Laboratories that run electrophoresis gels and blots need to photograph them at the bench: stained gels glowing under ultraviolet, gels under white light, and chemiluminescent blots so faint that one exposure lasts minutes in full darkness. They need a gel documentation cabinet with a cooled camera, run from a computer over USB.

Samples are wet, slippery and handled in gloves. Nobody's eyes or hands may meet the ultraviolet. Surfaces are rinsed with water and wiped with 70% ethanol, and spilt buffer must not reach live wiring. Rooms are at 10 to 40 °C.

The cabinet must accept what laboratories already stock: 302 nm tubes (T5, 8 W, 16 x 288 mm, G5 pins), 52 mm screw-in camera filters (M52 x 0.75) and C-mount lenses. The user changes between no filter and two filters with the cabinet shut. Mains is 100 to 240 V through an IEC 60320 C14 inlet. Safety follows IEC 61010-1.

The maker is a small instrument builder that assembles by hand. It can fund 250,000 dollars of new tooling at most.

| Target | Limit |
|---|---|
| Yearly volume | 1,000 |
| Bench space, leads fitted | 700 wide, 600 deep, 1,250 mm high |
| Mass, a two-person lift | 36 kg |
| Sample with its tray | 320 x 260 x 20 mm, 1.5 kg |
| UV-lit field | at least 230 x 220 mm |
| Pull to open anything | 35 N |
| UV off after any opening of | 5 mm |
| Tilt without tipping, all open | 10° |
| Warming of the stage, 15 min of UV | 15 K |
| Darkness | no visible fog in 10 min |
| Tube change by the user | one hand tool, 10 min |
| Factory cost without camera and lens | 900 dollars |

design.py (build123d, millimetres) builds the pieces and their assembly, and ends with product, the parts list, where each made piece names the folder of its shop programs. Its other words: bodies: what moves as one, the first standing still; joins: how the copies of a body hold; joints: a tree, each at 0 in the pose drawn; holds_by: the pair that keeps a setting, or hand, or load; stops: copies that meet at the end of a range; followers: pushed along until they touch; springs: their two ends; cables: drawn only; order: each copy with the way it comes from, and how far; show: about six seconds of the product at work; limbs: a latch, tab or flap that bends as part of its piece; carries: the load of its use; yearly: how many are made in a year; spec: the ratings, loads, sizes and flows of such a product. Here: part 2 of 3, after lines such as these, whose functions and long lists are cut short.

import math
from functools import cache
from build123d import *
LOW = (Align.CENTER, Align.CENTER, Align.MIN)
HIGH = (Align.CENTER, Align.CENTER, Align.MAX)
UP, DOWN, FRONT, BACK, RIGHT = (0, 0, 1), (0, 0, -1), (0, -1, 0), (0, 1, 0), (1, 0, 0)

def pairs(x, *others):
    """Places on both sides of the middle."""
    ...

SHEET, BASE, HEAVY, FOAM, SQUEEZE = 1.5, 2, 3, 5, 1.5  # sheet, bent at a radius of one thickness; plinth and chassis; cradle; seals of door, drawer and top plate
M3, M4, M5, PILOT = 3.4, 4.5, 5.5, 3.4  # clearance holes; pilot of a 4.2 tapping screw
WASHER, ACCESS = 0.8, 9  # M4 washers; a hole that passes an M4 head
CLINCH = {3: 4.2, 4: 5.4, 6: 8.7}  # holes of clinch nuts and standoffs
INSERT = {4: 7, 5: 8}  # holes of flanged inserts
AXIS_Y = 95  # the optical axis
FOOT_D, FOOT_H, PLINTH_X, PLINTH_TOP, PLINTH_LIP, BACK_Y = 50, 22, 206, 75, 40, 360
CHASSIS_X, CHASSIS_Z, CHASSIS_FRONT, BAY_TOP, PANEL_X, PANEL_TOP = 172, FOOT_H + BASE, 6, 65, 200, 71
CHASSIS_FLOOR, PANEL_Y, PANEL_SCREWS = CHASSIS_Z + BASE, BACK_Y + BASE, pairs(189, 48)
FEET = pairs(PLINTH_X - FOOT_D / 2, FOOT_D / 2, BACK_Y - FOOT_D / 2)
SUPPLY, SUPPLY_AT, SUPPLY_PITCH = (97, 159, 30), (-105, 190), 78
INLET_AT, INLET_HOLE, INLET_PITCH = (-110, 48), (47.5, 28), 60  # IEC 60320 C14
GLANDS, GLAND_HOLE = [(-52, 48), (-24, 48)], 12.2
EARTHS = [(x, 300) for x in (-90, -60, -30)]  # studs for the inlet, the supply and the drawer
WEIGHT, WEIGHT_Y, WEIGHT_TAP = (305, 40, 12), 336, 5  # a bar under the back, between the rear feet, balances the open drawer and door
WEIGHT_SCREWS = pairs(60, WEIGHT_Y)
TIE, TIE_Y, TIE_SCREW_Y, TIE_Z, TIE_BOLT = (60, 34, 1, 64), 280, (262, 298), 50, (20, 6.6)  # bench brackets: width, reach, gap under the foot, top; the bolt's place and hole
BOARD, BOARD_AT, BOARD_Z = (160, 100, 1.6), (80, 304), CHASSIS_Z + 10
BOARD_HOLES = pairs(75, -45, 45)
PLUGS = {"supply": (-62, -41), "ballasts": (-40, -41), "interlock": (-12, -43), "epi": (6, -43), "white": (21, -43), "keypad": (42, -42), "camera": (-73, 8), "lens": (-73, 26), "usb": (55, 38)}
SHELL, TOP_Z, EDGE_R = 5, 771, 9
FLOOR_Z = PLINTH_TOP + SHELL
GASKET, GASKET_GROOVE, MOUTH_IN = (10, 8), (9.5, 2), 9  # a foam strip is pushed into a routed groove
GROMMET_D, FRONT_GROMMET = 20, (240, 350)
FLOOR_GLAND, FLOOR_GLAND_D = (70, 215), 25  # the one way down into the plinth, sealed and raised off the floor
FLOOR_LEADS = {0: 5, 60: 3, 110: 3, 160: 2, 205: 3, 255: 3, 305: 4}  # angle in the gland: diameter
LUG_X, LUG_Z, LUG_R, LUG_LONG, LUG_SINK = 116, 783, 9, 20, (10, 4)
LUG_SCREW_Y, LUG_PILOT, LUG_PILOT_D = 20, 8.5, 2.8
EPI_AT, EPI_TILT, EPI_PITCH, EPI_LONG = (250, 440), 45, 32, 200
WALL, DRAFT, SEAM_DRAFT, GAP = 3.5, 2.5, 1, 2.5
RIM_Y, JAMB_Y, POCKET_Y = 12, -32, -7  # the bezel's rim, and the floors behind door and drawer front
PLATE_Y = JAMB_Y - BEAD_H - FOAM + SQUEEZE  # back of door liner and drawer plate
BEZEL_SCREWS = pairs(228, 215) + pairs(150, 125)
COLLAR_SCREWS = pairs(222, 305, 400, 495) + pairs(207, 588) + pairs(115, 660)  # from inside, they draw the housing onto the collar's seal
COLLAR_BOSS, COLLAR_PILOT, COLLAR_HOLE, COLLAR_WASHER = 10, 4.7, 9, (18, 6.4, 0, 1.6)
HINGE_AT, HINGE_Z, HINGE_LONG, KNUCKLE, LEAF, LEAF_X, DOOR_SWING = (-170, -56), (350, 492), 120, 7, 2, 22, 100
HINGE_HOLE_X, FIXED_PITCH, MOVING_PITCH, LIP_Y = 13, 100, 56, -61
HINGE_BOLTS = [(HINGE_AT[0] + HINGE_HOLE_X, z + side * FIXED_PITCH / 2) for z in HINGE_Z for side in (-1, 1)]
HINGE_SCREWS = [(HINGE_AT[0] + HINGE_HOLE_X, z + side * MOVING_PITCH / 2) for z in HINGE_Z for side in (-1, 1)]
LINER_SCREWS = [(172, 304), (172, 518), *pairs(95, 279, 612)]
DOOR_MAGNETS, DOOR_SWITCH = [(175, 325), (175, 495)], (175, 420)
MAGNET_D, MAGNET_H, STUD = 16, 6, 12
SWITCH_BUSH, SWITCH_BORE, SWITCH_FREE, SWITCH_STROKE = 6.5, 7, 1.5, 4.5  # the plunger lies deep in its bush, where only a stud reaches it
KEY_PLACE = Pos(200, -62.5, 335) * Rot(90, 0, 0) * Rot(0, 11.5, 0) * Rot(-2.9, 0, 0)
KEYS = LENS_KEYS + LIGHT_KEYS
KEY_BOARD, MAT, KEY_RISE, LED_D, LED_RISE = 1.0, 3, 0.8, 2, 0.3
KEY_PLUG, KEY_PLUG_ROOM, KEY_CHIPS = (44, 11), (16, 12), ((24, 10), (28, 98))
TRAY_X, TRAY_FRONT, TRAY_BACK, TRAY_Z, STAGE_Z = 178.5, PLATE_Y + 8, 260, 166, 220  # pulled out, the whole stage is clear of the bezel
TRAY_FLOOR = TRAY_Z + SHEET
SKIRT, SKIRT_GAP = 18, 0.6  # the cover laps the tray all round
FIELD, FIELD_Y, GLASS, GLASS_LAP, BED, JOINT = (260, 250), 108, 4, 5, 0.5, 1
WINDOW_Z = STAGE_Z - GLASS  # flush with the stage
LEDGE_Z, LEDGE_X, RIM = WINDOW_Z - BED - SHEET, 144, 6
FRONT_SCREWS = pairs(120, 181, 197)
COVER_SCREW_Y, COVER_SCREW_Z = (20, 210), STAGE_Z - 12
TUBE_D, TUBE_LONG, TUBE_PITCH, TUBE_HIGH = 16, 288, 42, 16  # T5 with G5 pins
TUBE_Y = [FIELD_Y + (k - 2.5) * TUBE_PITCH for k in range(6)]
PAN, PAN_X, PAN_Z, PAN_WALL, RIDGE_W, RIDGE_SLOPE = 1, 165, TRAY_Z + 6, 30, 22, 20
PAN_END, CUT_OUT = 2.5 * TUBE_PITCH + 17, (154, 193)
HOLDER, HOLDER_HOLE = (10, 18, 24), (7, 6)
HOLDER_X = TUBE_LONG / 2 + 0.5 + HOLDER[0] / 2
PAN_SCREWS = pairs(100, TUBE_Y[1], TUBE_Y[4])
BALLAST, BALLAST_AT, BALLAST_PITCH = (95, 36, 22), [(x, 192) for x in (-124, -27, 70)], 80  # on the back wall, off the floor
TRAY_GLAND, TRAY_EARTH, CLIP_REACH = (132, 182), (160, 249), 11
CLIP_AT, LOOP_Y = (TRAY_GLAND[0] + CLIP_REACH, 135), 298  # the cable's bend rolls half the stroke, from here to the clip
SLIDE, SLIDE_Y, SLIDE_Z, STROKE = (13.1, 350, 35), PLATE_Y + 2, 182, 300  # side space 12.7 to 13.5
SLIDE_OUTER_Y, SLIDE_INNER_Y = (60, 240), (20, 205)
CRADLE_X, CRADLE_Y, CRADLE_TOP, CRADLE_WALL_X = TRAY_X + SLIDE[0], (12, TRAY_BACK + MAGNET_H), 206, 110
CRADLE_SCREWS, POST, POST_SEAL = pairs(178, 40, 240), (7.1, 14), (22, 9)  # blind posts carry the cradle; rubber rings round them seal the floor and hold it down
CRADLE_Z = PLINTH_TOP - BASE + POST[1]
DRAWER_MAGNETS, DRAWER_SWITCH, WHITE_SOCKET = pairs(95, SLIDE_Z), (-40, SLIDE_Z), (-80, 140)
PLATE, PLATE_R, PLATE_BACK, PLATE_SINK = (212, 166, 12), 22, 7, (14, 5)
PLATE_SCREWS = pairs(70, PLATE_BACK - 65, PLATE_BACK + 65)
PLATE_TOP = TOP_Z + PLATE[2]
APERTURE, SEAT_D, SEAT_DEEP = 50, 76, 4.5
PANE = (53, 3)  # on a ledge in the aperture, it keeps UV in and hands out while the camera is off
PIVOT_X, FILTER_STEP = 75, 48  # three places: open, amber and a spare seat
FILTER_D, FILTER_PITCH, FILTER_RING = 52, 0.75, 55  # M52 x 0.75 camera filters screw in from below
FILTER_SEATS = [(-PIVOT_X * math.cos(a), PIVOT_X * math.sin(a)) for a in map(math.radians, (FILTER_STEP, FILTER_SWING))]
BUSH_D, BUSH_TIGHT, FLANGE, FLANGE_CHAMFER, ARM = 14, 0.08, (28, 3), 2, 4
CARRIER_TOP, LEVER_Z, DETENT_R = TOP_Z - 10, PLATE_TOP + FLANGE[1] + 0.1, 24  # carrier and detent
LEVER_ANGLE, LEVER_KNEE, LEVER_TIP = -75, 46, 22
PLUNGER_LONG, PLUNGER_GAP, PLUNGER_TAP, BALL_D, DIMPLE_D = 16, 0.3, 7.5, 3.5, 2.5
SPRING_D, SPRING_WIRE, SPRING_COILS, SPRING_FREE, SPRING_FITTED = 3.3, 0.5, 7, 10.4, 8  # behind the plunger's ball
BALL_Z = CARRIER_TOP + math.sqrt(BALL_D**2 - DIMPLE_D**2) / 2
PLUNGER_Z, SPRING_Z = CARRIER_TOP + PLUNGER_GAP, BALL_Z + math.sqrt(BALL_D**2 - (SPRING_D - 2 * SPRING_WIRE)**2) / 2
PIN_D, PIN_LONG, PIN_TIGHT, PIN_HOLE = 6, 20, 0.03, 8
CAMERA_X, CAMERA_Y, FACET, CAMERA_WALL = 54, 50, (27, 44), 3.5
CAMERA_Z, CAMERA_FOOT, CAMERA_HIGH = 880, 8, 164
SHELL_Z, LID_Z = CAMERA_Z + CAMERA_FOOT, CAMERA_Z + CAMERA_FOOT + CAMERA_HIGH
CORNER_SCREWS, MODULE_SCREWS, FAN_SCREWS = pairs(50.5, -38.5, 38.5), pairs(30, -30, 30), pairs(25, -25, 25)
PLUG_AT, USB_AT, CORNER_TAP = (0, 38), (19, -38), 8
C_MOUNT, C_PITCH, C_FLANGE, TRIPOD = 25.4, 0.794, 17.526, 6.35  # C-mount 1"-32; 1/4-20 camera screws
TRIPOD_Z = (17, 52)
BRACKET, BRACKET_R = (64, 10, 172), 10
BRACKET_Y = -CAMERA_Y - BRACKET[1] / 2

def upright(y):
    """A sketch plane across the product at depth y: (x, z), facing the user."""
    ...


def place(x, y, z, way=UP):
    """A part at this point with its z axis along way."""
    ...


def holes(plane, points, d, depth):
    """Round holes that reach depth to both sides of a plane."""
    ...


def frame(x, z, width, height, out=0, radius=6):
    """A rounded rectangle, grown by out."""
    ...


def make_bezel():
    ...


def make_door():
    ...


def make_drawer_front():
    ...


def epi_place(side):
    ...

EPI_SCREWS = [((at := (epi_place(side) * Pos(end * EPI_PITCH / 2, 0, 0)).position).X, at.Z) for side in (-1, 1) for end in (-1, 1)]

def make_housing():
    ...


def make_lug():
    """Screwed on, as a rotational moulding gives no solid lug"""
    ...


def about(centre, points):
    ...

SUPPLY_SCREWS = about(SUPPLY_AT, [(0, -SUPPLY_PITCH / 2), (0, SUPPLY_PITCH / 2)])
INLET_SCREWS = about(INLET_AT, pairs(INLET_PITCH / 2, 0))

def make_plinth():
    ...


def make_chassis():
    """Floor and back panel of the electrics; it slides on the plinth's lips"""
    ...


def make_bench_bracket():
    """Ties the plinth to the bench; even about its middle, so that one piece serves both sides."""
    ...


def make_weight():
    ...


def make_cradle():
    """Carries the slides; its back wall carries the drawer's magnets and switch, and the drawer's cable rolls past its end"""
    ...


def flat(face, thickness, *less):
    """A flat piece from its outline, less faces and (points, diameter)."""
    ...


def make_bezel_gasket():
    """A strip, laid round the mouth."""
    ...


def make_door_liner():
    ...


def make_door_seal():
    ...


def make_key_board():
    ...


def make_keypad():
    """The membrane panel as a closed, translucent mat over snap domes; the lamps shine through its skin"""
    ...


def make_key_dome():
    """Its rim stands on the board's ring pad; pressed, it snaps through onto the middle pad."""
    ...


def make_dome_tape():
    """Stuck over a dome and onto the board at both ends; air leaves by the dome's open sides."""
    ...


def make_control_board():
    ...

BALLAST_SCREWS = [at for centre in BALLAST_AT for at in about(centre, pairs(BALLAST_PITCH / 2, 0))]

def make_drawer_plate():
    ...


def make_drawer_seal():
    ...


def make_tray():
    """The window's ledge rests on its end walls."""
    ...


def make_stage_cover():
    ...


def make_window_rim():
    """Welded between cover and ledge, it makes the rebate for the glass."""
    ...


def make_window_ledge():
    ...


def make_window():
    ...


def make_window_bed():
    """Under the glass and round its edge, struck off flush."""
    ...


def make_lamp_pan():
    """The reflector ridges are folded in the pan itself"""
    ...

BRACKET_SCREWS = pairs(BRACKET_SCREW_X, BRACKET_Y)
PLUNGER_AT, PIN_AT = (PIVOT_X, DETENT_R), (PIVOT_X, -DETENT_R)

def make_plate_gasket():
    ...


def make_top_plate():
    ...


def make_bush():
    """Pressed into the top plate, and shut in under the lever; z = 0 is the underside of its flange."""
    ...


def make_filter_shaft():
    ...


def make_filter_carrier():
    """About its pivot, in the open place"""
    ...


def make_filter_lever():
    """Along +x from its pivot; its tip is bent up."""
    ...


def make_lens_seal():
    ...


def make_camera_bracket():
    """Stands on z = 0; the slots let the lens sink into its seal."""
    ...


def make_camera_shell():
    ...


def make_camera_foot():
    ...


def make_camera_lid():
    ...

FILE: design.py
# ---- Bought parts, to their outside sizes


def turned(*profile):
    """A round part from its (radius, z) outline."""
    with BuildPart() as p:
        with BuildSketch(Plane.XZ):
            Polygon(*profile, align=None)
        revolve()
    return p.part


def ring(outside, bore, low, high):
    return turned((bore / 2, low), (outside / 2, low), (outside / 2, high), (bore / 2, high))


def make_screw(d, long, tapping=False):
    """Button head with a hexagon socket, or a pan-head tapping screw with a cross recess."""
    head, high, tip = (0.95 * d, 0.83 * d, (0.1 * d, 0.8 * d)) if tapping else (0.95 * d, 0.55 * d, (0.38 * d, 0.12 * d))
    rim = 0.55 * high if tapping else 0.15 * high
    with BuildPart() as p:
        with BuildSketch(Plane.XZ):
            with BuildLine():
                Polyline((0.45 * head, high), (0, high), (0, -long), (tip[0], -long), (d / 2, tip[1] - long), (d / 2, 0), (head, 0), (head, rim))
                RadiusArc((0.45 * head, high), (head, rim), head)
            make_face()
        revolve()
        with BuildSketch(Plane.XY.offset(high)):
            if tapping:
                Rectangle(d, d / 4)
                Rectangle(d / 4, d)
            else:
                RegularPolygon(0.31 * d, 6, major_radius=False)
        extrude(amount=-0.6 * high, mode=Mode.SUBTRACT)
    return p.part


def make_nut(d, flats, high):
    with BuildPart() as p:
        with BuildSketch():
            RegularPolygon(flats / 2, 6, major_radius=False, rotation=90)
            Circle(d / 2, mode=Mode.SUBTRACT)
        extrude(amount=high)
    return p.part


def make_bolt(d, long, flats, high):
    with BuildPart() as p:
        with BuildSketch():
            RegularPolygon(flats / 2, 6, major_radius=False)
        extrude(amount=high)
        Cylinder(d / 2, long, align=HIGH)
    return p.part


def make_clinch(d):
    body, high = {3: (6.3, 1.5), 4: (7.9, 2), 6: (11, 4)}[d]
    return ring(body, d, 0, high) + ring(CLINCH[d], d, -0.9, 0)


def make_foot():
    return turned((0, -FOOT_H), (FOOT_D / 2 - 2, -FOOT_H), (FOOT_D / 2, 2 - FOOT_H), (FOOT_D / 2, 0), (3, 0), (3, 8), (0, 8))


def make_insert(d):
    """Goes in from inside; its flange takes the screw's pull."""
    r = INSERT[d] / 2
    return turned((d / 2, 0), (r, 0), (r, -SHELL), (r + 2, -SHELL), (r + 2, -SHELL - 1), (d / 2, -SHELL - 1))


def make_post():
    """Closed at its foot, so that nothing runs down its thread."""
    r, high = POST[0] / 2, POST[1]
    return turned((0, 0), (r, 0), (r, high), (2.5, high), (2.5, high - 10), (0, high - 10))


def in_gland(angle):
    return 6.5 * math.cos(math.radians(angle)), 6.5 * math.sin(math.radians(angle))


def make_floor_gland():
    r = FLOOR_GLAND_D / 2
    with BuildPart() as p:
        add(turned((r - 2.5, -14), (r, -14), (r, 0), (r + 4, 0), (r + 4, 22), (r - 1, 28), (0, 28), (0, 14), (r - 2.5, 14)))
        add([holes(Plane.XY, [in_gland(angle)], d, 28) for angle, d in FLOOR_LEADS.items()], mode=Mode.SUBTRACT)
    return p.part


def make_grommet():
    """Closed against light; it grips the keypad's lead."""
    r, lip = GROMMET_D / 2, 1.5
    return turned((r - 2, -lip), (r + lip, -lip), (r + lip, 0), (r, 0), (r, SHELL), (r + lip, SHELL), (r + lip, SHELL + lip), (2, SHELL + lip), (2, SHELL), (r - 2, SHELL))


def make_clip():
    """P-clip about its stud; the cable runs along y."""
    with BuildPart() as p:
        with BuildSketch(Plane.XZ):
            Polygon((-CLIP_REACH, 0), (5, 0), (5, 2), (-CLIP_REACH, 2), align=None)
            with Locations((-CLIP_REACH, 4)):
                Circle(4)
                Circle(2.5, mode=Mode.SUBTRACT)
        extrude(amount=5, both=True)
        Hole(4.3 / 2)
    return p.part


def make_gland():
    return turned((3, -8), (6, -8), (6, 0), (8.3, 0), (8.3, 17), (6, 22), (3, 22))


def make_magnet():
    return turned((0, -7), (1.5, -7), (1.5, 0), (MAGNET_D / 2, 0), (MAGNET_D / 2, MAGNET_H), (0, MAGNET_H))


def make_switch():
    """Interlock switch on an M10 bush; z = 0 is its shoulder."""
    with BuildPart() as p:
        Box(12, 24, 20, align=HIGH)
        Cylinder(5, SWITCH_BUSH, align=LOW)
        with Locations((0, 0, SWITCH_FREE - SWITCH_STROKE - 4)):
            Cylinder(SWITCH_BORE / 2, 20, align=LOW, mode=Mode.SUBTRACT)
        with Locations((0, 0, SWITCH_FREE - 3)):
            add(ring(SWITCH_BORE, 5.2, 0, 1))
    return p.part


def make_switch_plunger():
    """Drawn right out."""
    r = SWITCH_BORE / 2 - 0.1
    return Pos(0, 0, SWITCH_FREE) * turned((0, -4), (r, -4), (r, -3), (2.5, -3), (2.5, 0), (0, 0))


def make_cut_out():
    return turned((0, -6), (2, -6), (2, 0), (8, 0), (8, 12), (0, 12))


def make_socket():
    return turned((0, -13), (3.25, -13), (3.25, -8), (4, -8), (4, 0), (5, 0), (5, 2), (2.8, 2), (2.8, -7), (0, -7))


def make_filter_ring():
    """Hangs in the carrier by its flange."""
    r = FILTER_RING / 2
    return turned((FILTER_D / 2, -ARM), (r, -ARM), (r, 0), (r + 1.5, 0), (r + 1.5, 1), (FILTER_D / 2, 1))


def make_amber_filter():
    """In its knurled mount; z = 0 is the shoulder of its thread."""
    r = FILTER_D / 2
    return turned((0, 0), (r - 1.5, 0), (r - 1.5, -5), (r + 1, -5), (r + 1, 0), (r, 0), (r, 2.5), (0, 2.5))


def make_hinge(fixed):
    """One leaf of a cranked hinge about z; a lug on the door leaf stops it wide open."""
    r, step = KNUCKLE / 2, HINGE_LONG / 5
    crank = (JAMB_Y if fixed else PLATE_Y + LEAF) - HINGE_AT[1]
    x = -LEAF / 2 if fixed else r - LEAF
    own, other = ((-2, 0, 2), (-1, 1)) if fixed else ((-1, 1), (-2, 0, 2))
    with BuildPart() as p:
        with BuildSketch():
            Polygon((x, 0), (x + LEAF, 0), (x + LEAF, crank - LEAF), (LEAF_X, crank - LEAF), (LEAF_X, crank), (x, crank), align=None)
            Circle(r)
        extrude(amount=HINGE_LONG / 2, both=True)
        with Locations(*[(0, 0, k * step) for k in other]):
            Cylinder(r + 0.7, step + 0.2, mode=Mode.SUBTRACT)
        if fixed:
            Cylinder(1.5, HINGE_LONG)
        else:
            with Locations(*[Pos(0, 0, k * step) * Rot(0, 0, DOOR_SWING) for k in own]), Locations((-LEAF / 2, 2, 0)):
                Box(LEAF, 4, step - 4, align=(Align.MAX, Align.MIN, Align.CENTER))
            Hole(1.55)
        for pitch, d in ((FIXED_PITCH, M4), (MOVING_PITCH, 12)) if fixed else ((MOVING_PITCH, M5), (FIXED_PITCH, ACCESS)):
            add(holes(upright(crank), [(HINGE_HOLE_X, end * pitch / 2) for end in (-1, 1)], d, LEAF), mode=Mode.SUBTRACT)
    return p.part


def make_slide(outer):
    """Outer channel, or runner; x = 0 lies on the tray, y = 0 is the front end."""
    wide, long, high = SLIDE
    section = [(3, 12.2), (4.5, 12.2), (4.5, 15.2), (wide - 2, 15.2), (wide - 2, 0), (wide, 0), (wide, high / 2), (3, high / 2)]
    section = section if outer else [(0, 0), (SHEET, 0), (SHEET, 5.5), (8, 5.5), (8, 15.1), (4.6, 15.1), (4.6, 12), (0, 12)]
    with BuildPart() as p:
        with BuildSketch(Plane.XZ):
            Polygon(*section, align=None)
        extrude(amount=-long)
        with Locations((wide - 2, 0, 6) if outer else (wide - 2.3, STROKE + 4, 6)):
            Box(2.4, 4, 6, align=(Align.MAX, Align.MIN, Align.MIN))
        mirror(about=Plane.XY)
        for ys, d in zip((SLIDE_OUTER_Y, SLIDE_INNER_Y), (M4, ACCESS) if outer else (ACCESS, M4)):
            add(holes(Plane.YZ, [(y - SLIDE_Y, 0) for y in ys], d, wide), mode=Mode.SUBTRACT)
    return p.part


def make_unit(size, points, d=3, depth=6):
    """A boxed unit on z = 0, with threads in its underside."""
    with BuildPart() as p:
        Box(*size, align=LOW)
        add(holes(Plane.XY, points, d, depth), mode=Mode.SUBTRACT)
    return p.part


def make_inlet():
    """z = 0 lies on the panel: C14 socket, fuse drawer and rocker side by side."""
    with BuildPart() as p:
        add(flat(frame(0, 0, INLET_PITCH + 10, INLET_HOLE[1] + 5, radius=4), 3, (pairs(INLET_PITCH / 2, 0), M3)))
        Box(INLET_HOLE[0] - 1, INLET_HOLE[1] - 1, 30, align=HIGH)
        with Locations((17, 0, 3)):
            Box(10, 20, 3, align=LOW)
        with Locations((-12, 0, 3)):
            Box(16.5, 24.5, 17, align=HIGH, mode=Mode.SUBTRACT)
        for x, y, long in ((-10, -7, 12), (-10, 7, 12), (-14, 0, 15)):
            with Locations((x, y, -14)):
                Box(4, 2, long, align=LOW)
    return p.part


def make_tube():
    """About its middle, along x."""
    with BuildPart() as p:
        Cylinder(TUBE_D / 2, TUBE_LONG, rotation=(0, 90, 0))
        add(holes(Plane.YZ, pairs(2.4, 0), 2.4, TUBE_LONG / 2 + 7))
    return p.part


def make_holder():
    """G5 holder on z = 0, open toward -x; its two barbed legs clip through the pan."""
    leg = HOLDER_HOLE[1] / 2
    with BuildPart() as p:
        with BuildSketch(Plane.YZ):
            Polygon((leg - 1, 0), (leg - 1, -PAN - 3), (leg - 0.3, -PAN - 3), (leg + 0.4, -PAN), (leg, -PAN), (leg, 0), align=None)
        extrude(amount=HOLDER_HOLE[0] / 2 - 0.2, both=True)
        mirror(about=Plane.XZ)
        Box(*HOLDER, align=LOW)
        with BuildSketch(Plane.YZ.offset(-HOLDER[0] / 2)), Locations((0, TUBE_HIGH)):
            Circle(3.6)
            Rectangle(2.8, 10, align=(Align.CENTER, Align.MIN))
        extrude(amount=7, mode=Mode.SUBTRACT)
    return p.part


def make_epi_lamp():
    """A lamp bar along y on an end flange; it shines toward -z."""
    with BuildPart() as p:
        Box(EPI_PITCH + 12, 6, 22, align=(Align.CENTER, Align.MIN, Align.CENTER))
        Box(22, EPI_LONG, 16, align=(Align.CENTER, Align.MIN, Align.CENTER))
        add(holes(Plane.XZ, pairs(EPI_PITCH / 2, 0), 4, 6), mode=Mode.SUBTRACT)
    return p.part


def make_pin():
    r, end = PIN_D / 2, 0.6
    return turned((0, 0), (r - end, 0), (r, end), (r, PIN_LONG - end), (r - end, PIN_LONG), (0, PIN_LONG))


def make_plunger():
    """Stands on its tip, where a lip keeps the ball in and a slot takes the key that sets it; the spring seats on the bore's floor."""
    bore, deep = BALL_D / 2 + 0.05, SPRING_Z + SPRING_FITTED - PLUNGER_Z
    return turned((bore, 0.5), (bore - 0.2, 0), (3, 0), (3, PLUNGER_LONG), (0, PLUNGER_LONG), (0, deep), (bore, deep)) - Box(1, 6, 1, align=LOW)


LENS_Z, LENS_NECK = PLATE_TOP - SEAT_DEEP + FOAM - SQUEEZE - CAMERA_Z, 16


def make_lens():
    """Motor zoom; z = 0 is the shoulder of its C-mount, on which the body slips round to be squared up."""
    with BuildPart() as p:
        with BuildSketch(Plane.XY.offset(-LENS_NECK)):
            RectangleRounded(94, 84, 12)
        extrude(amount=LENS_Z + LENS_NECK + 4)
        fillet(p.faces().sort_by(Axis.Z)[-1].edges(), 2)
        add(turned((0, LENS_Z + 2), (24, LENS_Z + 2), (24, LENS_Z), (33, LENS_Z), (33, LENS_Z + 5), (23, -LENS_NECK), (23, 0), (C_MOUNT / 2, 0), (C_MOUNT / 2, 4), (10, 4), (10, 2), (0, 2)))
    return p.part


SENSOR_HIGH = 110


def make_sensor():
    """Cooled sensor with its boards and heat sink; the chip lies at the C-mount's flange distance."""
    return make_unit((74, 74, SENSOR_HIGH), MODULE_SCREWS) - Cylinder(13, C_FLANGE - CAMERA_FOOT, align=LOW)


def make_fan():
    with BuildPart() as p:
        add(flat(frame(0, 0, 60, 60, radius=4), 15, ([(0, 0)], 57), (FAN_SCREWS, 4.3)))
        Cylinder(13, 13, align=LOW)
        Box(58, 3, 2, align=LOW)
    return p.part


def make_camera_plug():
    return turned((0, -10), (5, -10), (5, 0), (6.5, 0), (6.5, 2), (5.5, 2), (5.5, 22), (4.5, 24), (3.5, 42), (0, 42))


def make_usb_plug():
    return turned((0, -10), (5, -10), (5, 0), (6.5, 0), (6.5, 2), (5.5, 2), (5.5, 14), (3.5, 16), (3, 24), (0, 24))


# ---- Places

HOME, HEAD = Location(), Pos(0, AXIS_Y, 0)
PIVOT = Pos(PIVOT_X, AXIS_Y, 0)
JAMB_BACK, CRADLE_BACK = JAMB_Y + WALL, CRADLE_Y[1] + HEAVY
DOOR_PRESS, DRAWER_PRESS = SWITCH_FREE + PLATE_Y - SHEET + STUD - JAMB_BACK, SWITCH_FREE + TRAY_BACK - SHEET + STUD - CRADLE_BACK
LID_TOP, CRADLE_FLOOR, PAN_BACK = LID_Z + SHEET, CRADLE_Z + HEAVY, FIELD_Y + PAN_END + PAN / 2
EARTH_STUDS = [(*at, CHASSIS_Z, BASE) for at in EARTHS] + [(*TRAY_EARTH, TRAY_Z, SHEET)]  # x, y, the sheet's far face, its thickness


def level(points, z, way=UP, y=0):
    """Places at (x, y) on one level."""
    return [place(u, v + y, z, way) for u, v in points]


def facing(points, y, way=FRONT):
    """Places at (x, z) at one depth."""
    return [place(u, y, v, way) for u, v in points]


def sideways(x, ys, z, outward=1):
    """Places on both side walls."""
    return [place(side * x, y, z, (side * outward, 0, 0)) for y in ys for side in (-1, 1)]


def on_earths(height):
    return [Pos(x, y, z + sheet + height) for x, y, z, sheet in EARTH_STUDS]


def on_shaft(height):
    """Places over the lever and under the carrier."""
    return [PIVOT * place(0, 0, LEVER_Z + ARM + height), PIVOT * place(0, 0, CARRIER_TOP - ARM - height, DOWN)]


def on_magnets(height):
    """Places behind the walls that carry the door's and the drawer's magnets."""
    return facing(DOOR_MAGNETS, JAMB_BACK + height, BACK) + facing(DRAWER_MAGNETS, CRADLE_BACK + height, BACK)


def slide_place(side):
    return Pos(side * TRAY_X, SLIDE_Y, SLIDE_Z) * Rot(0, 90 - 90 * side, 0)


if __name__ == "__main__":
    m3x6, m3x8, m3x12, m4x6, m4x8, m4x12, m4x16, m4x25 = (make_screw(d, long) for d, longs in ((3, (6, 8, 12)), (4, (6, 8, 12, 16, 25))) for long in longs)
    m5x12, m5x16, tripod_screw = make_screw(5, 12), make_screw(5, 16), make_bolt(TRIPOD, 19, 11.1, 4)
    small_tapping, tapping, long_tapping, large_tapping = (make_screw(d, long, True) for d, long in ((3.5, 13), (4.2, 16), (4.2, 25), (5.5, 22)))
    small_nut, nut, panel_nut, gland_nut = make_nut(3, 5.5, 2.4), make_nut(4, 7, 3.2), make_nut(10, 14, 2), make_nut(12, 15, 3)
    lock_nut, washer, lock_washer, wave_washer = nut + ring(6.6, 4, 3.2, 5), ring(9, 4.3, 0, WASHER), ring(8, 4.3, 0, WASHER), ring(7, 3.2, 0, 0.5)
    clinch, stud = {d: make_clinch(d) for d in CLINCH}, turned((0, 0), (2, 0), (2, STUD - 0.5), (1.55, STUD), (0, STUD))
    foot, gland, magnet, lug = make_foot(), make_gland(), make_magnet(), make_lug()
    switch, switch_plunger, epi_lamp, tube, holder = make_switch(), make_switch_plunger(), make_epi_lamp(), make_tube(), make_holder()
    fixed_leaf, door_leaf, outer_slide, inner_slide = make_hinge(True), make_hinge(False), make_slide(True), make_slide(False)
    ballast, key_dome, dome_tape = make_unit(BALLAST, pairs(BALLAST_PITCH / 2, 0)), make_key_dome(), make_dome_tape()
    assembly = Compound(children=[
        HOME * make_plinth(),  # Plinth-1
        *[at * clinch[6] for at in level(FEET, FOOT_H + BASE)],  # Foot nut
        *[at * foot for at in level(FEET, FOOT_H)],  # Foot
        *[at * make_post() for at in level(CRADLE_SCREWS, PLINTH_TOP - BASE)],  # Post
        *[at * clinch[4] for at in facing(PANEL_SCREWS, BACK_Y - BASE)],  # Plinth nut
        *[at * clinch[4] for at in sideways(PLINTH_X - BASE, TIE_SCREW_Y, TIE_Z, -1)],  # Bench bracket nut
        *[Pos(x, y, 0) * Rot(0, 0, 180 * (x < 0)) * make_bench_bracket() for x, y in pairs(PLINTH_X, TIE_Y)],  # Bench bracket
        *[at * m4x8 for at in sideways(PLINTH_X + HEAVY, TIE_SCREW_Y, TIE_Z)],  # Bench bracket screw
        HOME * make_chassis(),  # Chassis-1
        Pos(0, WEIGHT_Y, CHASSIS_Z) * make_weight(),  # Counterweight-1
        *[at * m5x12 for at in level(WEIGHT_SCREWS, CHASSIS_FLOOR)],  # Weight screw
        *[at * lock_washer for at in facing(PANEL_SCREWS, PANEL_Y, BACK)],  # Panel washer
        *[at * m4x8 for at in facing(PANEL_SCREWS, PANEL_Y + WASHER, BACK)],  # Panel screw
        *[at * ring(CLINCH[3], 3, 0, BOARD_Z - CHASSIS_Z) for at in level(about(BOARD_AT, BOARD_HOLES), CHASSIS_Z)],  # Board standoff
        Pos(*BOARD_AT, BOARD_Z) * make_control_board(),  # Control board-1
        *[at * m3x6 for at in level(about(BOARD_AT, BOARD_HOLES), BOARD_Z + BOARD[2])],  # Board screw
        Pos(*SUPPLY_AT, CHASSIS_FLOOR) * make_unit(SUPPLY, about((-SUPPLY_AT[0], -SUPPLY_AT[1]), SUPPLY_SCREWS)),  # Power supply-1
        *[at * m3x6 for at in level(SUPPLY_SCREWS, CHASSIS_Z, DOWN)],  # Supply screw
        *[at * clinch[3] for at in facing(INLET_SCREWS, BACK_Y)],  # Inlet nut
        facing([INLET_AT], PANEL_Y, BACK)[0] * make_inlet(),  # Mains inlet-1
        *[at * m3x8 for at in facing(INLET_SCREWS, PANEL_Y + 3, BACK)],  # Inlet screw
        *[Pos(x, y, z) * stud for x, y, z, _ in EARTH_STUDS],  # Earth stud
        *[at * washer for at in on_earths(0)],  # Earth terminal
        *[at * lock_washer for at in on_earths(WASHER)],  # Earth washer
        *[at * nut for at in on_earths(2 * WASHER)],  # Earth nut
        *[at * gland for at in facing(GLANDS, PANEL_Y, BACK) + facing([TRAY_GLAND], TRAY_BACK, BACK)],  # Cable gland
        *[at * gland_nut for at in facing(GLANDS, BACK_Y) + facing([TRAY_GLAND], TRAY_BACK - SHEET)],  # Gland nut
        HOME * make_housing(),  # Housing-1
        *[at * make_insert(4) for at in facing(BEZEL_SCREWS, 0)],  # Bezel insert
        *[at * make_insert(5) for at in level(PLATE_SCREWS, TOP_Z, y=AXIS_Y)],  # Top insert
        Pos(*FLOOR_GLAND, FLOOR_Z) * make_floor_gland(),  # Floor gland-1
        place(*FLOOR_GLAND, PLINTH_TOP - BASE, DOWN) * make_nut(FLOOR_GLAND_D, 30, 4),  # Floor gland nut-1
        facing([FRONT_GROMMET], SHELL)[0] * make_grommet(),  # Front grommet-1
        *[Pos(x, RIM_Y, z) * lug for x, z in pairs(LUG_X, LUG_Z)],  # Lug
        *[at * washer for at in level(pairs(LUG_X, LUG_SCREW_Y), TOP_Z - SHELL, DOWN)],  # Lug washer
        *[at * small_tapping for at in level(pairs(LUG_X, LUG_SCREW_Y), TOP_Z - SHELL - WASHER, DOWN)],  # Lug screw
        upright(GASKET_GROOVE[1]) * make_bezel_gasket(),  # Bezel gasket-1
        *[epi_place(side) * epi_lamp for side in (-1, 1)],  # Epi lamp
        *[at * washer for at in facing(EPI_SCREWS, 0)],  # Epi washer
        *[at * m4x12 for at in facing(EPI_SCREWS, -WASHER)],  # Epi screw
        HOME * make_cradle(),  # Cradle-1
        *[at * ring(POST_SEAL[0], POST[0], 0, POST_SEAL[1]) for at in level(CRADLE_SCREWS, FLOOR_Z)],  # Post seal
        *[at * ring(10, 5.3, 0, 1) for at in level(CRADLE_SCREWS, CRADLE_FLOOR)],  # Cradle washer
        *[at * m5x12 for at in level(CRADLE_SCREWS, CRADLE_FLOOR + 1)],  # Cradle screw
        *[at * clinch[4] for at in sideways(CRADLE_X + HEAVY, SLIDE_OUTER_Y, SLIDE_Z)],  # Cradle nut
        Pos(*CLIP_AT, CRADLE_Z) * stud,  # Clip stud-1
        Pos(*CLIP_AT, CRADLE_FLOOR) * make_clip(),  # Cable clip-1
        Pos(*CLIP_AT, CRADLE_FLOOR + 2) * lock_nut,  # Clip nut-1
        facing([WHITE_SOCKET], CRADLE_BACK, BACK)[0] * make_socket(),  # White table socket-1
        facing([WHITE_SOCKET], CRADLE_Y[1])[0] * make_nut(8, 13, 4),  # Socket nut-1
        *[at * magnet for at in facing(DRAWER_MAGNETS, CRADLE_Y[1])],  # Drawer magnet
        *[at * wave_washer for at in on_magnets(0)],  # Magnet washer
        *[at * small_nut for at in on_magnets(0.5)],  # Magnet nut
        facing([DRAWER_SWITCH], CRADLE_BACK)[0] * switch,  # Drawer switch-1
        facing([DRAWER_SWITCH], CRADLE_BACK + DRAWER_PRESS)[0] * switch_plunger,  # Drawer switch plunger-1
        facing([DRAWER_SWITCH], CRADLE_Y[1])[0] * panel_nut,  # Drawer switch nut-1
        HOME * make_bezel(),  # Bezel-1
        *[at * washer for at in facing(BEZEL_SCREWS, POCKET_Y)],  # Bezel washer
        *[at * m4x16 for at in facing(BEZEL_SCREWS, POCKET_Y - WASHER)],  # Bezel screw
        *[at * ring(*COLLAR_WASHER) for at in facing(COLLAR_SCREWS, SHELL, BACK)],  # Collar washer
        *[at * large_tapping for at in facing(COLLAR_SCREWS, SHELL + COLLAR_WASHER[3], BACK)],  # Collar screw
        *[at * long_tapping for at in facing(pairs(LUG_X, LUG_Z), RIM_Y + LUG_LONG - LUG_SINK[1], BACK)],  # Spire screw
        *[at * magnet for at in facing(DOOR_MAGNETS, JAMB_Y)],  # Door magnet
        facing([DOOR_SWITCH], JAMB_BACK)[0] * switch,  # Door switch-1
        facing([DOOR_SWITCH], JAMB_BACK + DOOR_PRESS)[0] * switch_plunger,  # Door switch plunger-1
        facing([DOOR_SWITCH], JAMB_Y)[0] * panel_nut,  # Door switch nut-1
        KEY_PLACE * make_key_board(),  # Key board-1
        *[KEY_PLACE * Pos(u, v, KEY_BOARD) * key_dome for u, v, *_ in KEYS],  # Key dome
        *[KEY_PLACE * Pos(u, v, KEY_BOARD) * dome_tape for u, v, *_ in KEYS],  # Dome tape
        KEY_PLACE * Pos(0, 0, KEY_BOARD) * make_keypad(),  # Keypad-1
        HOME * make_door(),  # Door-1
        upright(PLATE_Y) * make_door_liner(),  # Door liner-1
        *[at * stud for at in facing([DOOR_SWITCH], PLATE_Y - SHEET, BACK) + facing([DRAWER_SWITCH], TRAY_BACK - SHEET, BACK)],  # Switch stud
        upright(PLATE_Y + FOAM) * make_door_seal(),  # Door seal-1
        *[at * tapping for at in facing(LINER_SCREWS, PLATE_Y, BACK)],  # Liner screw
        *[Pos(*HINGE_AT, z) * fixed_leaf for z in HINGE_Z],  # Hinge
        *[Pos(*HINGE_AT, z) * door_leaf for z in HINGE_Z],  # Hinge leaf
        *[at * tapping for at in facing(HINGE_SCREWS, PLATE_Y + LEAF, BACK)],  # Leaf screw
        *[at * m4x12 for at in facing(HINGE_BOLTS, JAMB_Y - LEAF)],  # Hinge screw
        *[at * washer for at in facing(HINGE_BOLTS, JAMB_BACK, BACK)],  # Hinge washer
        *[at * lock_nut for at in facing(HINGE_BOLTS, JAMB_BACK + WASHER, BACK)],  # Hinge nut
        HOME * make_tray(),  # Tray-1
        HOME * make_drawer_front(),  # Drawer front-1
        upright(PLATE_Y) * make_drawer_plate(),  # Drawer plate-1
        upright(PLATE_Y + FOAM) * make_drawer_seal(),  # Drawer seal-1
        *[at * ring(8, M4, 0, TRAY_FRONT - PLATE_Y) for at in facing(FRONT_SCREWS, PLATE_Y, BACK)],  # Front spacer

        *[at * long_tapping for at in facing(FRONT_SCREWS, TRAY_FRONT + SHEET, BACK)],  # Front screw
        *[slide_place(side) * outer_slide for side in (-1, 1)],  # Slide
        *[slide_place(side) * inner_slide for side in (-1, 1)],  # Slide runner
        *[at * m4x8 for at in sideways(CRADLE_X - 2, SLIDE_OUTER_Y, SLIDE_Z, -1)],  # Slide screw
        *[at * m4x6 for at in sideways(TRAY_X + SHEET, SLIDE_INNER_Y, SLIDE_Z)],  # Runner screw
        *[at * ballast for at in facing(BALLAST_AT, TRAY_BACK - SHEET)],  # Ballast
        *[at * m3x6 for at in facing(BALLAST_SCREWS, TRAY_BACK, BACK)],  # Ballast screw
        *[at * ring(CLINCH[3], 3, 0, PAN_Z - TRAY_Z) for at in level(PAN_SCREWS, TRAY_Z)],  # Pan standoff
        HOME * make_lamp_pan(),  # Lamp pan-1
        *[at * m3x6 for at in level(PAN_SCREWS, PAN_Z + PAN)],  # Pan screw
        facing([CUT_OUT], PAN_BACK, BACK)[0] * make_cut_out(),  # Thermal cut-out-1
        facing([CUT_OUT], PAN_BACK - PAN)[0] * nut,  # Cut-out nut-1
        *[Pos(x, y, PAN_Z + PAN) * Rot(0, 0, 180 * (x < 0)) * holder for x, y in pairs(HOLDER_X, *TUBE_Y)],  # Lamp holder
        *[Pos(0, y, PAN_Z + PAN + TUBE_HIGH) * tube for y in TUBE_Y],  # UV tube
        *[at * clinch[4] for at in sideways(TRAY_X - SHEET, COVER_SCREW_Y, COVER_SCREW_Z, -1) + sideways(TRAY_X - SHEET, SLIDE_INNER_Y, SLIDE_Z, -1)],  # Tray nut
        HOME * make_stage_cover(),  # Stage cover-1
        Pos(0, 0, LEDGE_Z + SHEET) * make_window_rim(),  # Window rim-1
        Pos(0, 0, LEDGE_Z) * make_window_ledge(),  # Window ledge-1
        Pos(0, 0, WINDOW_Z - BED) * make_window_bed(),  # Window bed-1
        Pos(0, 0, WINDOW_Z) * make_window(),  # UV window-1
        *[at * m4x6 for at in sideways(TRAY_X + SKIRT_GAP + SHEET, COVER_SCREW_Y, COVER_SCREW_Z)],  # Cover screw
        HEAD * Pos(0, 0, STAGE_Z) * Box(150, 100, 6, align=LOW),  # Gel-1
        HEAD * Pos(0, 0, TOP_Z) * make_top_plate(),  # Top plate-1
        HEAD * Pos(0, 0, TOP_Z - SQUEEZE) * make_plate_gasket(),  # Plate gasket-1
        HEAD * Pos(0, 0, PLATE_TOP - SEAT_DEEP - PANE[1]) * Cylinder(PANE[0] / 2, PANE[1], align=LOW),  # Camera pane-1
        *[at * m5x12 for at in level(PLATE_SCREWS, PLATE_TOP - PLATE_SINK[1], y=AXIS_Y)],  # Plate screw
        PIVOT * Pos(0, 0, PLATE_TOP) * make_bush(),  # Bush-1
        PIVOT * Pos(0, 0, CARRIER_TOP) * make_filter_shaft(),  # Filter shaft-1
        PIVOT * Pos(0, 0, LEVER_Z) * Rot(0, 0, LEVER_ANGLE) * make_filter_lever(),  # Filter lever-1
        PIVOT * Pos(0, 0, CARRIER_TOP) * make_filter_carrier(),  # Filter carrier-1
        *[PIVOT * at * make_filter_ring() for at in level(FILTER_SEATS, CARRIER_TOP)],  # Filter ring
        PIVOT * Pos(*FILTER_SEATS[0], CARRIER_TOP - ARM) * make_amber_filter(),  # Amber filter-1
        *[at * washer for at in on_shaft(0)],  # Shaft washer
        *[at * lock_washer for at in on_shaft(WASHER)],  # Shaft lock washer
        *[at * m4x8 for at in on_shaft(2 * WASHER)],  # Shaft screw
        HEAD * Pos(*PIN_AT, CARRIER_TOP - ARM) * make_pin(),  # Stop pin-1
        HEAD * Pos(*PLUNGER_AT, PLUNGER_Z) * make_plunger(),  # Ball plunger-1
        HEAD * Pos(*PLUNGER_AT, BALL_Z) * Sphere(BALL_D / 2),  # Detent ball-1
        HEAD * Pos(*PLUNGER_AT, SPRING_Z) * ring(SPRING_D, SPRING_D - 2 * SPRING_WIRE, 0, SPRING_FITTED),  # Detent spring-1
        HEAD * Pos(0, 0, PLATE_TOP - SEAT_DEEP) * make_lens_seal(),  # Lens seal-1
        HEAD * Pos(0, BRACKET_Y, PLATE_TOP) * make_camera_bracket(),  # Camera bracket-1
        *[at * m5x16 for at in level(BRACKET_SCREWS, TOP_Z + PLATE_SINK[1], DOWN, AXIS_Y)],  # Bracket screw
        HEAD * Pos(0, 0, CAMERA_Z) * make_lens(),  # Zoom lens-1
        HEAD * Pos(0, 0, CAMERA_Z) * make_camera_foot(),  # Camera foot-1
        HEAD * Pos(0, 0, SHELL_Z) * make_sensor(),  # Sensor module-1
        *[at * m3x12 for at in level(MODULE_SCREWS, CAMERA_Z, DOWN, AXIS_Y)],  # Module screw
        HEAD * Pos(0, 0, SHELL_Z) * make_camera_shell(),  # Camera shell-1
        *[at * m3x12 for at in level(CORNER_SCREWS, CAMERA_Z, DOWN, AXIS_Y)],  # Shell screw
        HEAD * Pos(0, 0, LID_Z) * make_camera_lid(),  # Camera lid-1
        *[at * m3x8 for at in level(CORNER_SCREWS, LID_TOP, y=AXIS_Y)],  # Lid screw
        HEAD * Pos(0, 0, LID_Z - 15) * make_fan(),  # Fan-1
        *[at * m4x25 for at in level(FAN_SCREWS, LID_TOP, y=AXIS_Y)],  # Fan screw
        *[at * lock_nut for at in level(FAN_SCREWS, LID_Z - 15, DOWN, AXIS_Y)],  # Fan nut
        HEAD * Pos(*USB_AT, LID_TOP) * make_usb_plug(),  # Data plug-1
        HEAD * Pos(*PLUG_AT, LID_TOP) * make_camera_plug(),  # Camera plug-1
        *[HEAD * Pos(*at, LID_Z - 2) * Rot(0, 0, 90) * panel_nut for at in (PLUG_AT, USB_AT)],  # Plug nut
        *[at * ring(12, 6.4, 0, 1.6) for at in facing([(0, SHELL_Z + z) for z in TRIPOD_Z], AXIS_Y - CAMERA_Y - BRACKET[1])],  # Camera washer
        *[at * tripod_screw for at in facing([(0, SHELL_Z + z) for z in TRIPOD_Z], AXIS_Y - CAMERA_Y - BRACKET[1] - 1.6)],  # Camera screw
        Pos(60, BACK_Y + 15, 0) * Box(40, 15, 7, align=LOW),  # USB plug-1
    ])


# ---- The product


def made(folder, material, finish, **more):
    return {"folder": folder, "material": material, "finish": finish, **more}


def bought(name, finish, material, grams, *threads, **more):
    return {"bought": name, "finish": finish, "material": material, "grams": grams, **({"threads": [t for group in threads for t in group]} if threads else {}), **more}


def thread(male, d, pitch, starts, way, long):
    return [{"male": male, "d": d, "pitch": pitch, "from": at, "to": tuple(Vector(at) + Vector(way) * long)} for at in starts]


def on_floor(points):
    return [(x, y, 0) for x, y in points]


def n(name, count=1, first=1):
    """The names of a piece's copies."""
    return [f"{name}-{k}" for k in range(first, first + count)]


def all_of(text):
    """'Tray, Ballast 3' as the names of their copies."""
    return [copy for item in text.split(", ") for copy in (n(item[:-2].strip(), int(item[-2:])) if item[-1].isdigit() else n(item))]


def put(copies, way=None, travel=20, **more):
    copies = copies if isinstance(copies, list) else [copies] if copies[0] == "@" else all_of(copies)
    return {"put": copies, **({"from": way, "travel": travel} if way else {}), **more}


def both_sides(name, count, *path):
    """Steps for copies that alternate between left and right; the path is that of the right ones."""
    return [put(n(name, count)[k::2], path=[(side * x, y, z) for x, y, z in path]) for k, side in enumerate((-1, 1))]


def lead(d, finish, *points):
    """A cable through points (x, y, z), or (x, y, z, body) where it is fast to a moving body."""
    at = [Vector(p[:3]) for p in points]
    ways = [((at[min(k + 1, len(at) - 1)] - v).normalized() if k < len(at) - 1 else Vector()) + ((v - at[k - 1]).normalized() if k else Vector()) for k, v in enumerate(at)]
    return {"d": d, "finish": finish, "through": [[p[3] if len(p) > 3 else "cabinet", p[:3], tuple(way.normalized())] for p, way in zip(points, ways)]}


def plug(name, aside=0):
    """From a connector of the control board upward."""
    x, y = about(BOARD_AT, [PLUGS[name]])[0]
    return [(x + aside, y, BOARD_Z + BOARD[2]), (x + aside, y, BOARD_Z + 22)]


def through_floor(angle):
    x, y = about(FLOOR_GLAND, [in_gland(angle)])[0]
    return [(x, y + 14, PLINTH_TOP - 21), (x, y, PLINTH_TOP - 12), (x, y, FLOOR_Z + 34)]


def down_the_back(x):
    """Along the housing's channel."""
    return [(x, 224, 765), (x, 277, 692), (x, 337, 620), *[(x, BACK_Y - 2, z) for z in (550, 500, 190, 140)]]


def into_gland(k):
    x, z = GLANDS[k]
    return [(x / 2, BACK_Y + 25, 90), (x, PANEL_Y + 42, z + 12), (x, PANEL_Y + 26, z), (x, PANEL_Y - 14, z)]


def in_drawer(*points):
    return [(*p, "drawer") for p in points]


def out_of_cradle(side, y):
    return [(side * (CRADLE_X - 25), y, CRADLE_Z + 40), (side * (CRADLE_X + 8), y, CRADLE_Z + 44), (side * (CRADLE_X + 35), y, 200)]


def on_keypad(u, v, height):
    return tuple((KEY_PLACE * Pos(u, v, KEY_BOARD + height)).position)


BEIGE, BLACK, WIRE, ANODISED = "#d9d4c3 plastic", "black plastic", "black rubber", "black anodised"
MAINS_Y, SUPPLY_Y, TERMINAL_Z = PANEL_Y - 30, SUPPLY_AT[1] + SUPPLY[1] / 2, CHASSIS_FLOOR + 15
EARTH = [[(x - 4.5, y, z + sheet + 0.5), (x - 14, y, z + sheet + 5)] for x, y, z, sheet in EARTH_STUDS]
LOOP_X, LOOP_Z, LOOP_R = TRAY_GLAND[0], CRADLE_FLOOR + 4, (TRAY_GLAND[1] - CRADLE_FLOOR - 4) / 2
LOOP = [*through_floor(0), (84, 195, 122), (92, 130, 104), (112, 104, 98), *[(LOOP_X, CLIP_AT[1] + y, LOOP_Z) for y in (-12, 5)],
        *in_drawer(*[(LOOP_X, LOOP_Y + LOOP_R * math.sin(a), LOOP_Z + LOOP_R * (1 - math.cos(a))) for a in map(math.radians, (0, 8, 45, 90, 135, 180))], (LOOP_X, TRAY_BACK - 12, TRAY_GLAND[1]))]
BALLAST_Y, BALLAST_Z = TRAY_BACK - SHEET - BALLAST[2] / 2, BALLAST_AT[0][1] - BALLAST[1] / 2
KEY_TAIL = on_keypad(*KEY_PLUG, -KEY_BOARD)
CABLES = [
    # live and neutral behind the inlet's fuses and switch; each earth wire has its own stud, and the drawer's is the third core of its loop
    *[lead(2.5, colour, (x, MAINS_Y, INLET_AT[1]), (x, MAINS_Y - 20, INLET_AT[1]), (x - 15, SUPPLY_Y + 15, TERMINAL_Z), (x - 15, SUPPLY_Y, TERMINAL_Z)) for x, colour in ((-126, "brown plastic"), (-116, "blue plastic"))],
    lead(2.5, "green plastic", (-98, MAINS_Y, INLET_AT[1]), (-100, MAINS_Y - 14, INLET_AT[1] - 6), *EARTH[0][::-1]),
    lead(2.5, "green plastic", *EARTH[1], (-85, SUPPLY_Y + 16, TERMINAL_Z + 6), (-118, SUPPLY_Y + 14, TERMINAL_Z), (-118, SUPPLY_Y, TERMINAL_Z)),
    lead(2, "green plastic", *EARTH[2], (-35, 262, 50), (30, 244, 54), *LOOP, *in_drawer((136, 243, TRAY_Z + 10), *EARTH[3][::-1])),
    # 12 V to the board
    *[lead(2.5, colour, (x, SUPPLY_Y, TERMINAL_Z), (x + 4, SUPPLY_Y + 12, TERMINAL_Z + 5), (-20, SUPPLY_Y + 8 - aside, 58), *plug("supply", aside)[::-1]) for x, aside, colour in ((-78, -2.5, "red plastic"), (-68, 2.5, BLACK))],
    # the drawer's rolling loop, then through the thermal cut-out, from ballast to ballast and to each holder
    lead(5, WIRE, *plug("ballasts"), *LOOP, *in_drawer((126, 242, 188), (BALLAST_AT[2][0] + BALLAST[0] / 2, 242, 190))),
    *[lead(2, "red plastic", *in_drawer((BALLAST_AT[2][0] + BALLAST[0] / 2, BALLAST_Y, CUT_OUT[1] + z), (140, PAN_BACK + 19, CUT_OUT[1] + z), (CUT_OUT[0], PAN_BACK + 18, CUT_OUT[1] + z), (CUT_OUT[0], PAN_BACK + 12, CUT_OUT[1] + z)))
      for z in (2, 6)],
    *[lead(3, WIRE, *in_drawer((x + 38, BALLAST_Y, BALLAST_Z), (x + 41, BALLAST_Y, BALLAST_Z - 4), (x + 56, BALLAST_Y, BALLAST_Z - 4), (x + 59, BALLAST_Y, BALLAST_Z))) for x, _ in BALLAST_AT[:2]],
    *[lead(1.6, "white plastic", *in_drawer(*[(BALLAST_AT[k // 4][0] + 12 * (k % 4 - 1.5), *at) for at in ((BALLAST_Y, BALLAST_Z), (BALLAST_Y - 5, TRAY_FLOOR + 2), (PAN_BACK - 3, TRAY_FLOOR + 2))],
                                           (x * 0.8, y + 12, TRAY_FLOOR + 2), (x * 0.97, y + 2, TRAY_FLOOR + 2), (x, y, TRAY_FLOOR + 3), (x, y, PAN_Z + PAN))) for k, (x, y) in enumerate(pairs(HOLDER_X, *TUBE_Y))],
    # two interlock chains, each through one pole of both switches and the coil of its own relay
    lead(3, "yellow plastic", *plug("interlock", -2.5), *through_floor(110), (20, 235, 122), *[(DRAWER_SWITCH[0] + x, CRADLE_BACK + y, z) for x, y, z in ((0, -15, CRADLE_Z + 36), (0, 7, CRADLE_Z + 40), (3, 13, 150), (3, 13, SLIDE_Z - 12))]),
    lead(3, "yellow plastic", *[(DRAWER_SWITCH[0] + x, CRADLE_BACK + y, z) for x, y, z in ((-3, 5, SLIDE_Z - 12), (-3, 5, 150), (0, -3, CRADLE_Z + 45), (20, -50, 135))], *out_of_cradle(1, 170),
         (215, 60, 290), (190, 20, 370), (DOOR_SWITCH[0], 4, DOOR_SWITCH[1] - 6), (DOOR_SWITCH[0], JAMB_BACK + 20, DOOR_SWITCH[1] - 6)),
    lead(3, "yellow plastic", (DOOR_SWITCH[0], JAMB_BACK + 20, DOOR_SWITCH[1] + 6), (DOOR_SWITCH[0], 8, DOOR_SWITCH[1] + 6), (198, 28, 385), (222, 66, 295), *out_of_cradle(1, 178)[::-1], *through_floor(255)[::-1], *plug("interlock", 2.5)[::-1]),
    # white lamps, the socket of the white table, and keypad
    *[lead(3, WIRE, *plug("epi", side * 2), *through_floor(angle), *out_of_cradle(side, 212), (side * 255, 225, 380), (side * EPI_AT[0], 225, EPI_AT[1] - 6), (side * EPI_AT[0], SHELL + EPI_LONG, EPI_AT[1])) for side, angle in ((-1, 205), (1, 60))],
    lead(2, WIRE, *plug("white"), *through_floor(160), (0, 222, 128), (WHITE_SOCKET[0], CRADLE_BACK - 35, WHITE_SOCKET[1]), (WHITE_SOCKET[0], CRADLE_BACK - 13, WHITE_SOCKET[1])),
    lead(4, "grey plastic", *plug("keypad"), *through_floor(305), *out_of_cradle(1, 195), (245, 60, 320), (FRONT_GROMMET[0], 16, FRONT_GROMMET[1]), (FRONT_GROMMET[0], -12, FRONT_GROMMET[1]), KEY_TAIL),
    # camera power, lens motors, and the camera's data lead to the computer
    lead(5, "grey plastic", (0, AXIS_Y + PLUG_AT[1], LID_TOP + 42), (0, AXIS_Y + PLUG_AT[1] + 4, LID_TOP + 50), (6, 168, LID_TOP + 38), (8, 180, 980), (-4, 196, 830), *down_the_back(-7), *into_gland(0), *plug("camera")[::-1]),
    lead(3, WIRE, (47, AXIS_Y, 850), (60, AXIS_Y, 862), (62, AXIS_Y, 945), (78, AXIS_Y, 972), (95, AXIS_Y + 2, 955), (78, 125, 895), (30, 188, 815), *down_the_back(0), *into_gland(1), *plug("lens")[::-1]),
    lead(4, WIRE, *[(USB_AT[0], AXIS_Y + USB_AT[1] + y, LID_TOP + z) for y, z in ((0, 24), (4, 36), (45, 46), (105, 20))], (20, 176, 990), (14, 194, 830), *down_the_back(7), (10, BACK_Y + 14, 60), (20, BACK_Y + 15, 6), (40, BACK_Y + 15, 3.5)),
    lead(3, WIRE, (USB_AT[0], AXIS_Y + USB_AT[1], LID_Z - 8.5), (USB_AT[0], AXIS_Y + USB_AT[1] + 1, LID_Z - 28), (USB_AT[0], AXIS_Y - 30, SHELL_Z + SENSOR_HIGH)),
    lead(3, WIRE, (0, AXIS_Y + PLUG_AT[1], LID_Z - 8.5), (0, AXIS_Y + PLUG_AT[1] - 1, LID_Z - 28), (0, AXIS_Y + 30, SHELL_Z + SENSOR_HIGH)),
    *[lead(1.6, colour, (x, AXIS_Y + 28, LID_Z - 15), (x, AXIS_Y + 28, LID_Z - 32), (x, AXIS_Y + 26, SHELL_Z + SENSOR_HIGH)) for x, colour in ((-15, "red plastic"), (-18, BLACK))],
]

STANDARD = {
    "CLINCH M6": "Foot nut", "CLINCH M4": "Plinth nut, Cradle nut, Tray nut, Bench bracket nut", "CLINCH M3": "Inlet nut", "STANDOFF M3x6": "Pan standoff", "STANDOFF M3x10": "Board standoff", "STUD M4x12": "Earth stud, Clip stud, Switch stud",
    "JACK 5.5x2.1": "White table socket", "ISO4035 M8x1": "Socket nut", "GLAND M12": "Cable gland", "ISO2338 6x20": "Stop pin",
    "ISO7089 M4": "Shaft washer, Bezel washer, Lug washer, Epi washer, Hinge washer", "ISO7089 M5": "Cradle washer", "ISO7089 M6": "Camera washer", "DIN137 M3": "Magnet washer",
    "ISO4032 M3": "Magnet nut", "ISO4032 M4": "Earth nut, Cut-out nut", "ISO10511 M4": "Hinge nut, Fan nut, Clip nut",
    "ISO7380 M3x6": "Board screw, Supply screw, Ballast screw, Pan screw", "ISO7380 M3x8": "Inlet screw, Lid screw", "ISO7380 M3x12": "Module screw, Shell screw",
    "ISO7380 M4x6": "Runner screw, Cover screw", "ISO7380 M4x8": "Slide screw, Shaft screw, Panel screw, Bench bracket screw", "ISO7380 M4x12": "Epi screw, Hinge screw", "ISO7380 M4x16": "Bezel screw", "ISO7380 M4x25": "Fan screw",
    "ISO7380 M5x12": "Plate screw, Cradle screw, Weight screw", "ISO7380 M5x16": "Bracket screw", "TAPPING 3.5x13": "Lug screw", "TAPPING 4.2x16": "Liner screw, Leaf screw", "TAPPING 4.2x25": "Spire screw, Front screw", "TAPPING 5.5x22": "Collar screw",
}
FINISHES = {**dict.fromkeys(("Plate screw", "Lid screw", "Fan screw", "Shell screw", "Module screw"), "blackened steel"), **dict.fromkeys(("Shaft screw", "Cover screw", "Cradle screw", "Cradle washer"), "stainless steel")}
ORIGIN = [(0, 0, 0)]
SWITCH, HINGE, BALL_SLIDE = "two-pole interlock switch with a shrouded plunger, normally open, 250 V 5 A", "cranked stainless hinge 120 with stop", "telescopic ball slide 35 x 350, 300 stroke"
PLUNGER = f"ball plunger M6 x 16 with acetal ball and locking patch, 9 to 13 N; its spring: wire {SPRING_WIRE}, outer {SPRING_D}, {SPRING_COILS} active coils, free length {SPRING_FREE}"

product = {
    "name": "Gel documentation imaging cabinet",
    "yearly": 1000,
    "pieces": {
        "Plinth": made("plinth", "steel DC01", "#c4bcaa paint"),
        "Chassis": made("chassis", "steel DC01", "#c4bcaa paint"),
        "Counterweight": made("counterweight", "mild steel S235", "black paint"),
        "Bench bracket": made("bench_bracket", "steel DC01", "#c4bcaa paint"),
        "Housing": made("housing", "HDPE", BEIGE, inside=BLACK),  # moulded in two charges: a beige skin, then carbon black
        "Lug": made("lug", "ABS", BEIGE),
        "Cradle": made("cradle", "steel DC01", "black paint"),
        "Bezel": made("bezel", "ABS V0", BEIGE),
        "Keypad": made("keypad", "silicone", "#cdc7b6 plastic"),
        "Key board": made("key_board", "FR4", "green plastic"),
        "Key dome": made("key_dome", "stainless spring steel 301", "stainless steel", flexible=True),
        "Control board": made("control_board", "FR4", "green plastic"),
        "Door": made("door", "ABS V0", BEIGE),
        "Door liner": made("door_liner", "steel DC01", "black paint"),
        "Door seal": made("door_seal", "foam", "black rubber"),
        "Drawer front": made("drawer_front", "ABS V0", BEIGE),
        "Drawer plate": made("drawer_plate", "aluminium 5052-H32", "black paint"),
        "Drawer seal": made("drawer_seal", "foam", "black rubber"),
        "Tray": made("tray", "steel DC01", "black paint"),
        "Lamp pan": made("lamp_pan", "aluminium 5052-H32", "aluminium"),
        "Stage cover": made("stage_cover", "stainless steel 304", "stainless steel"),
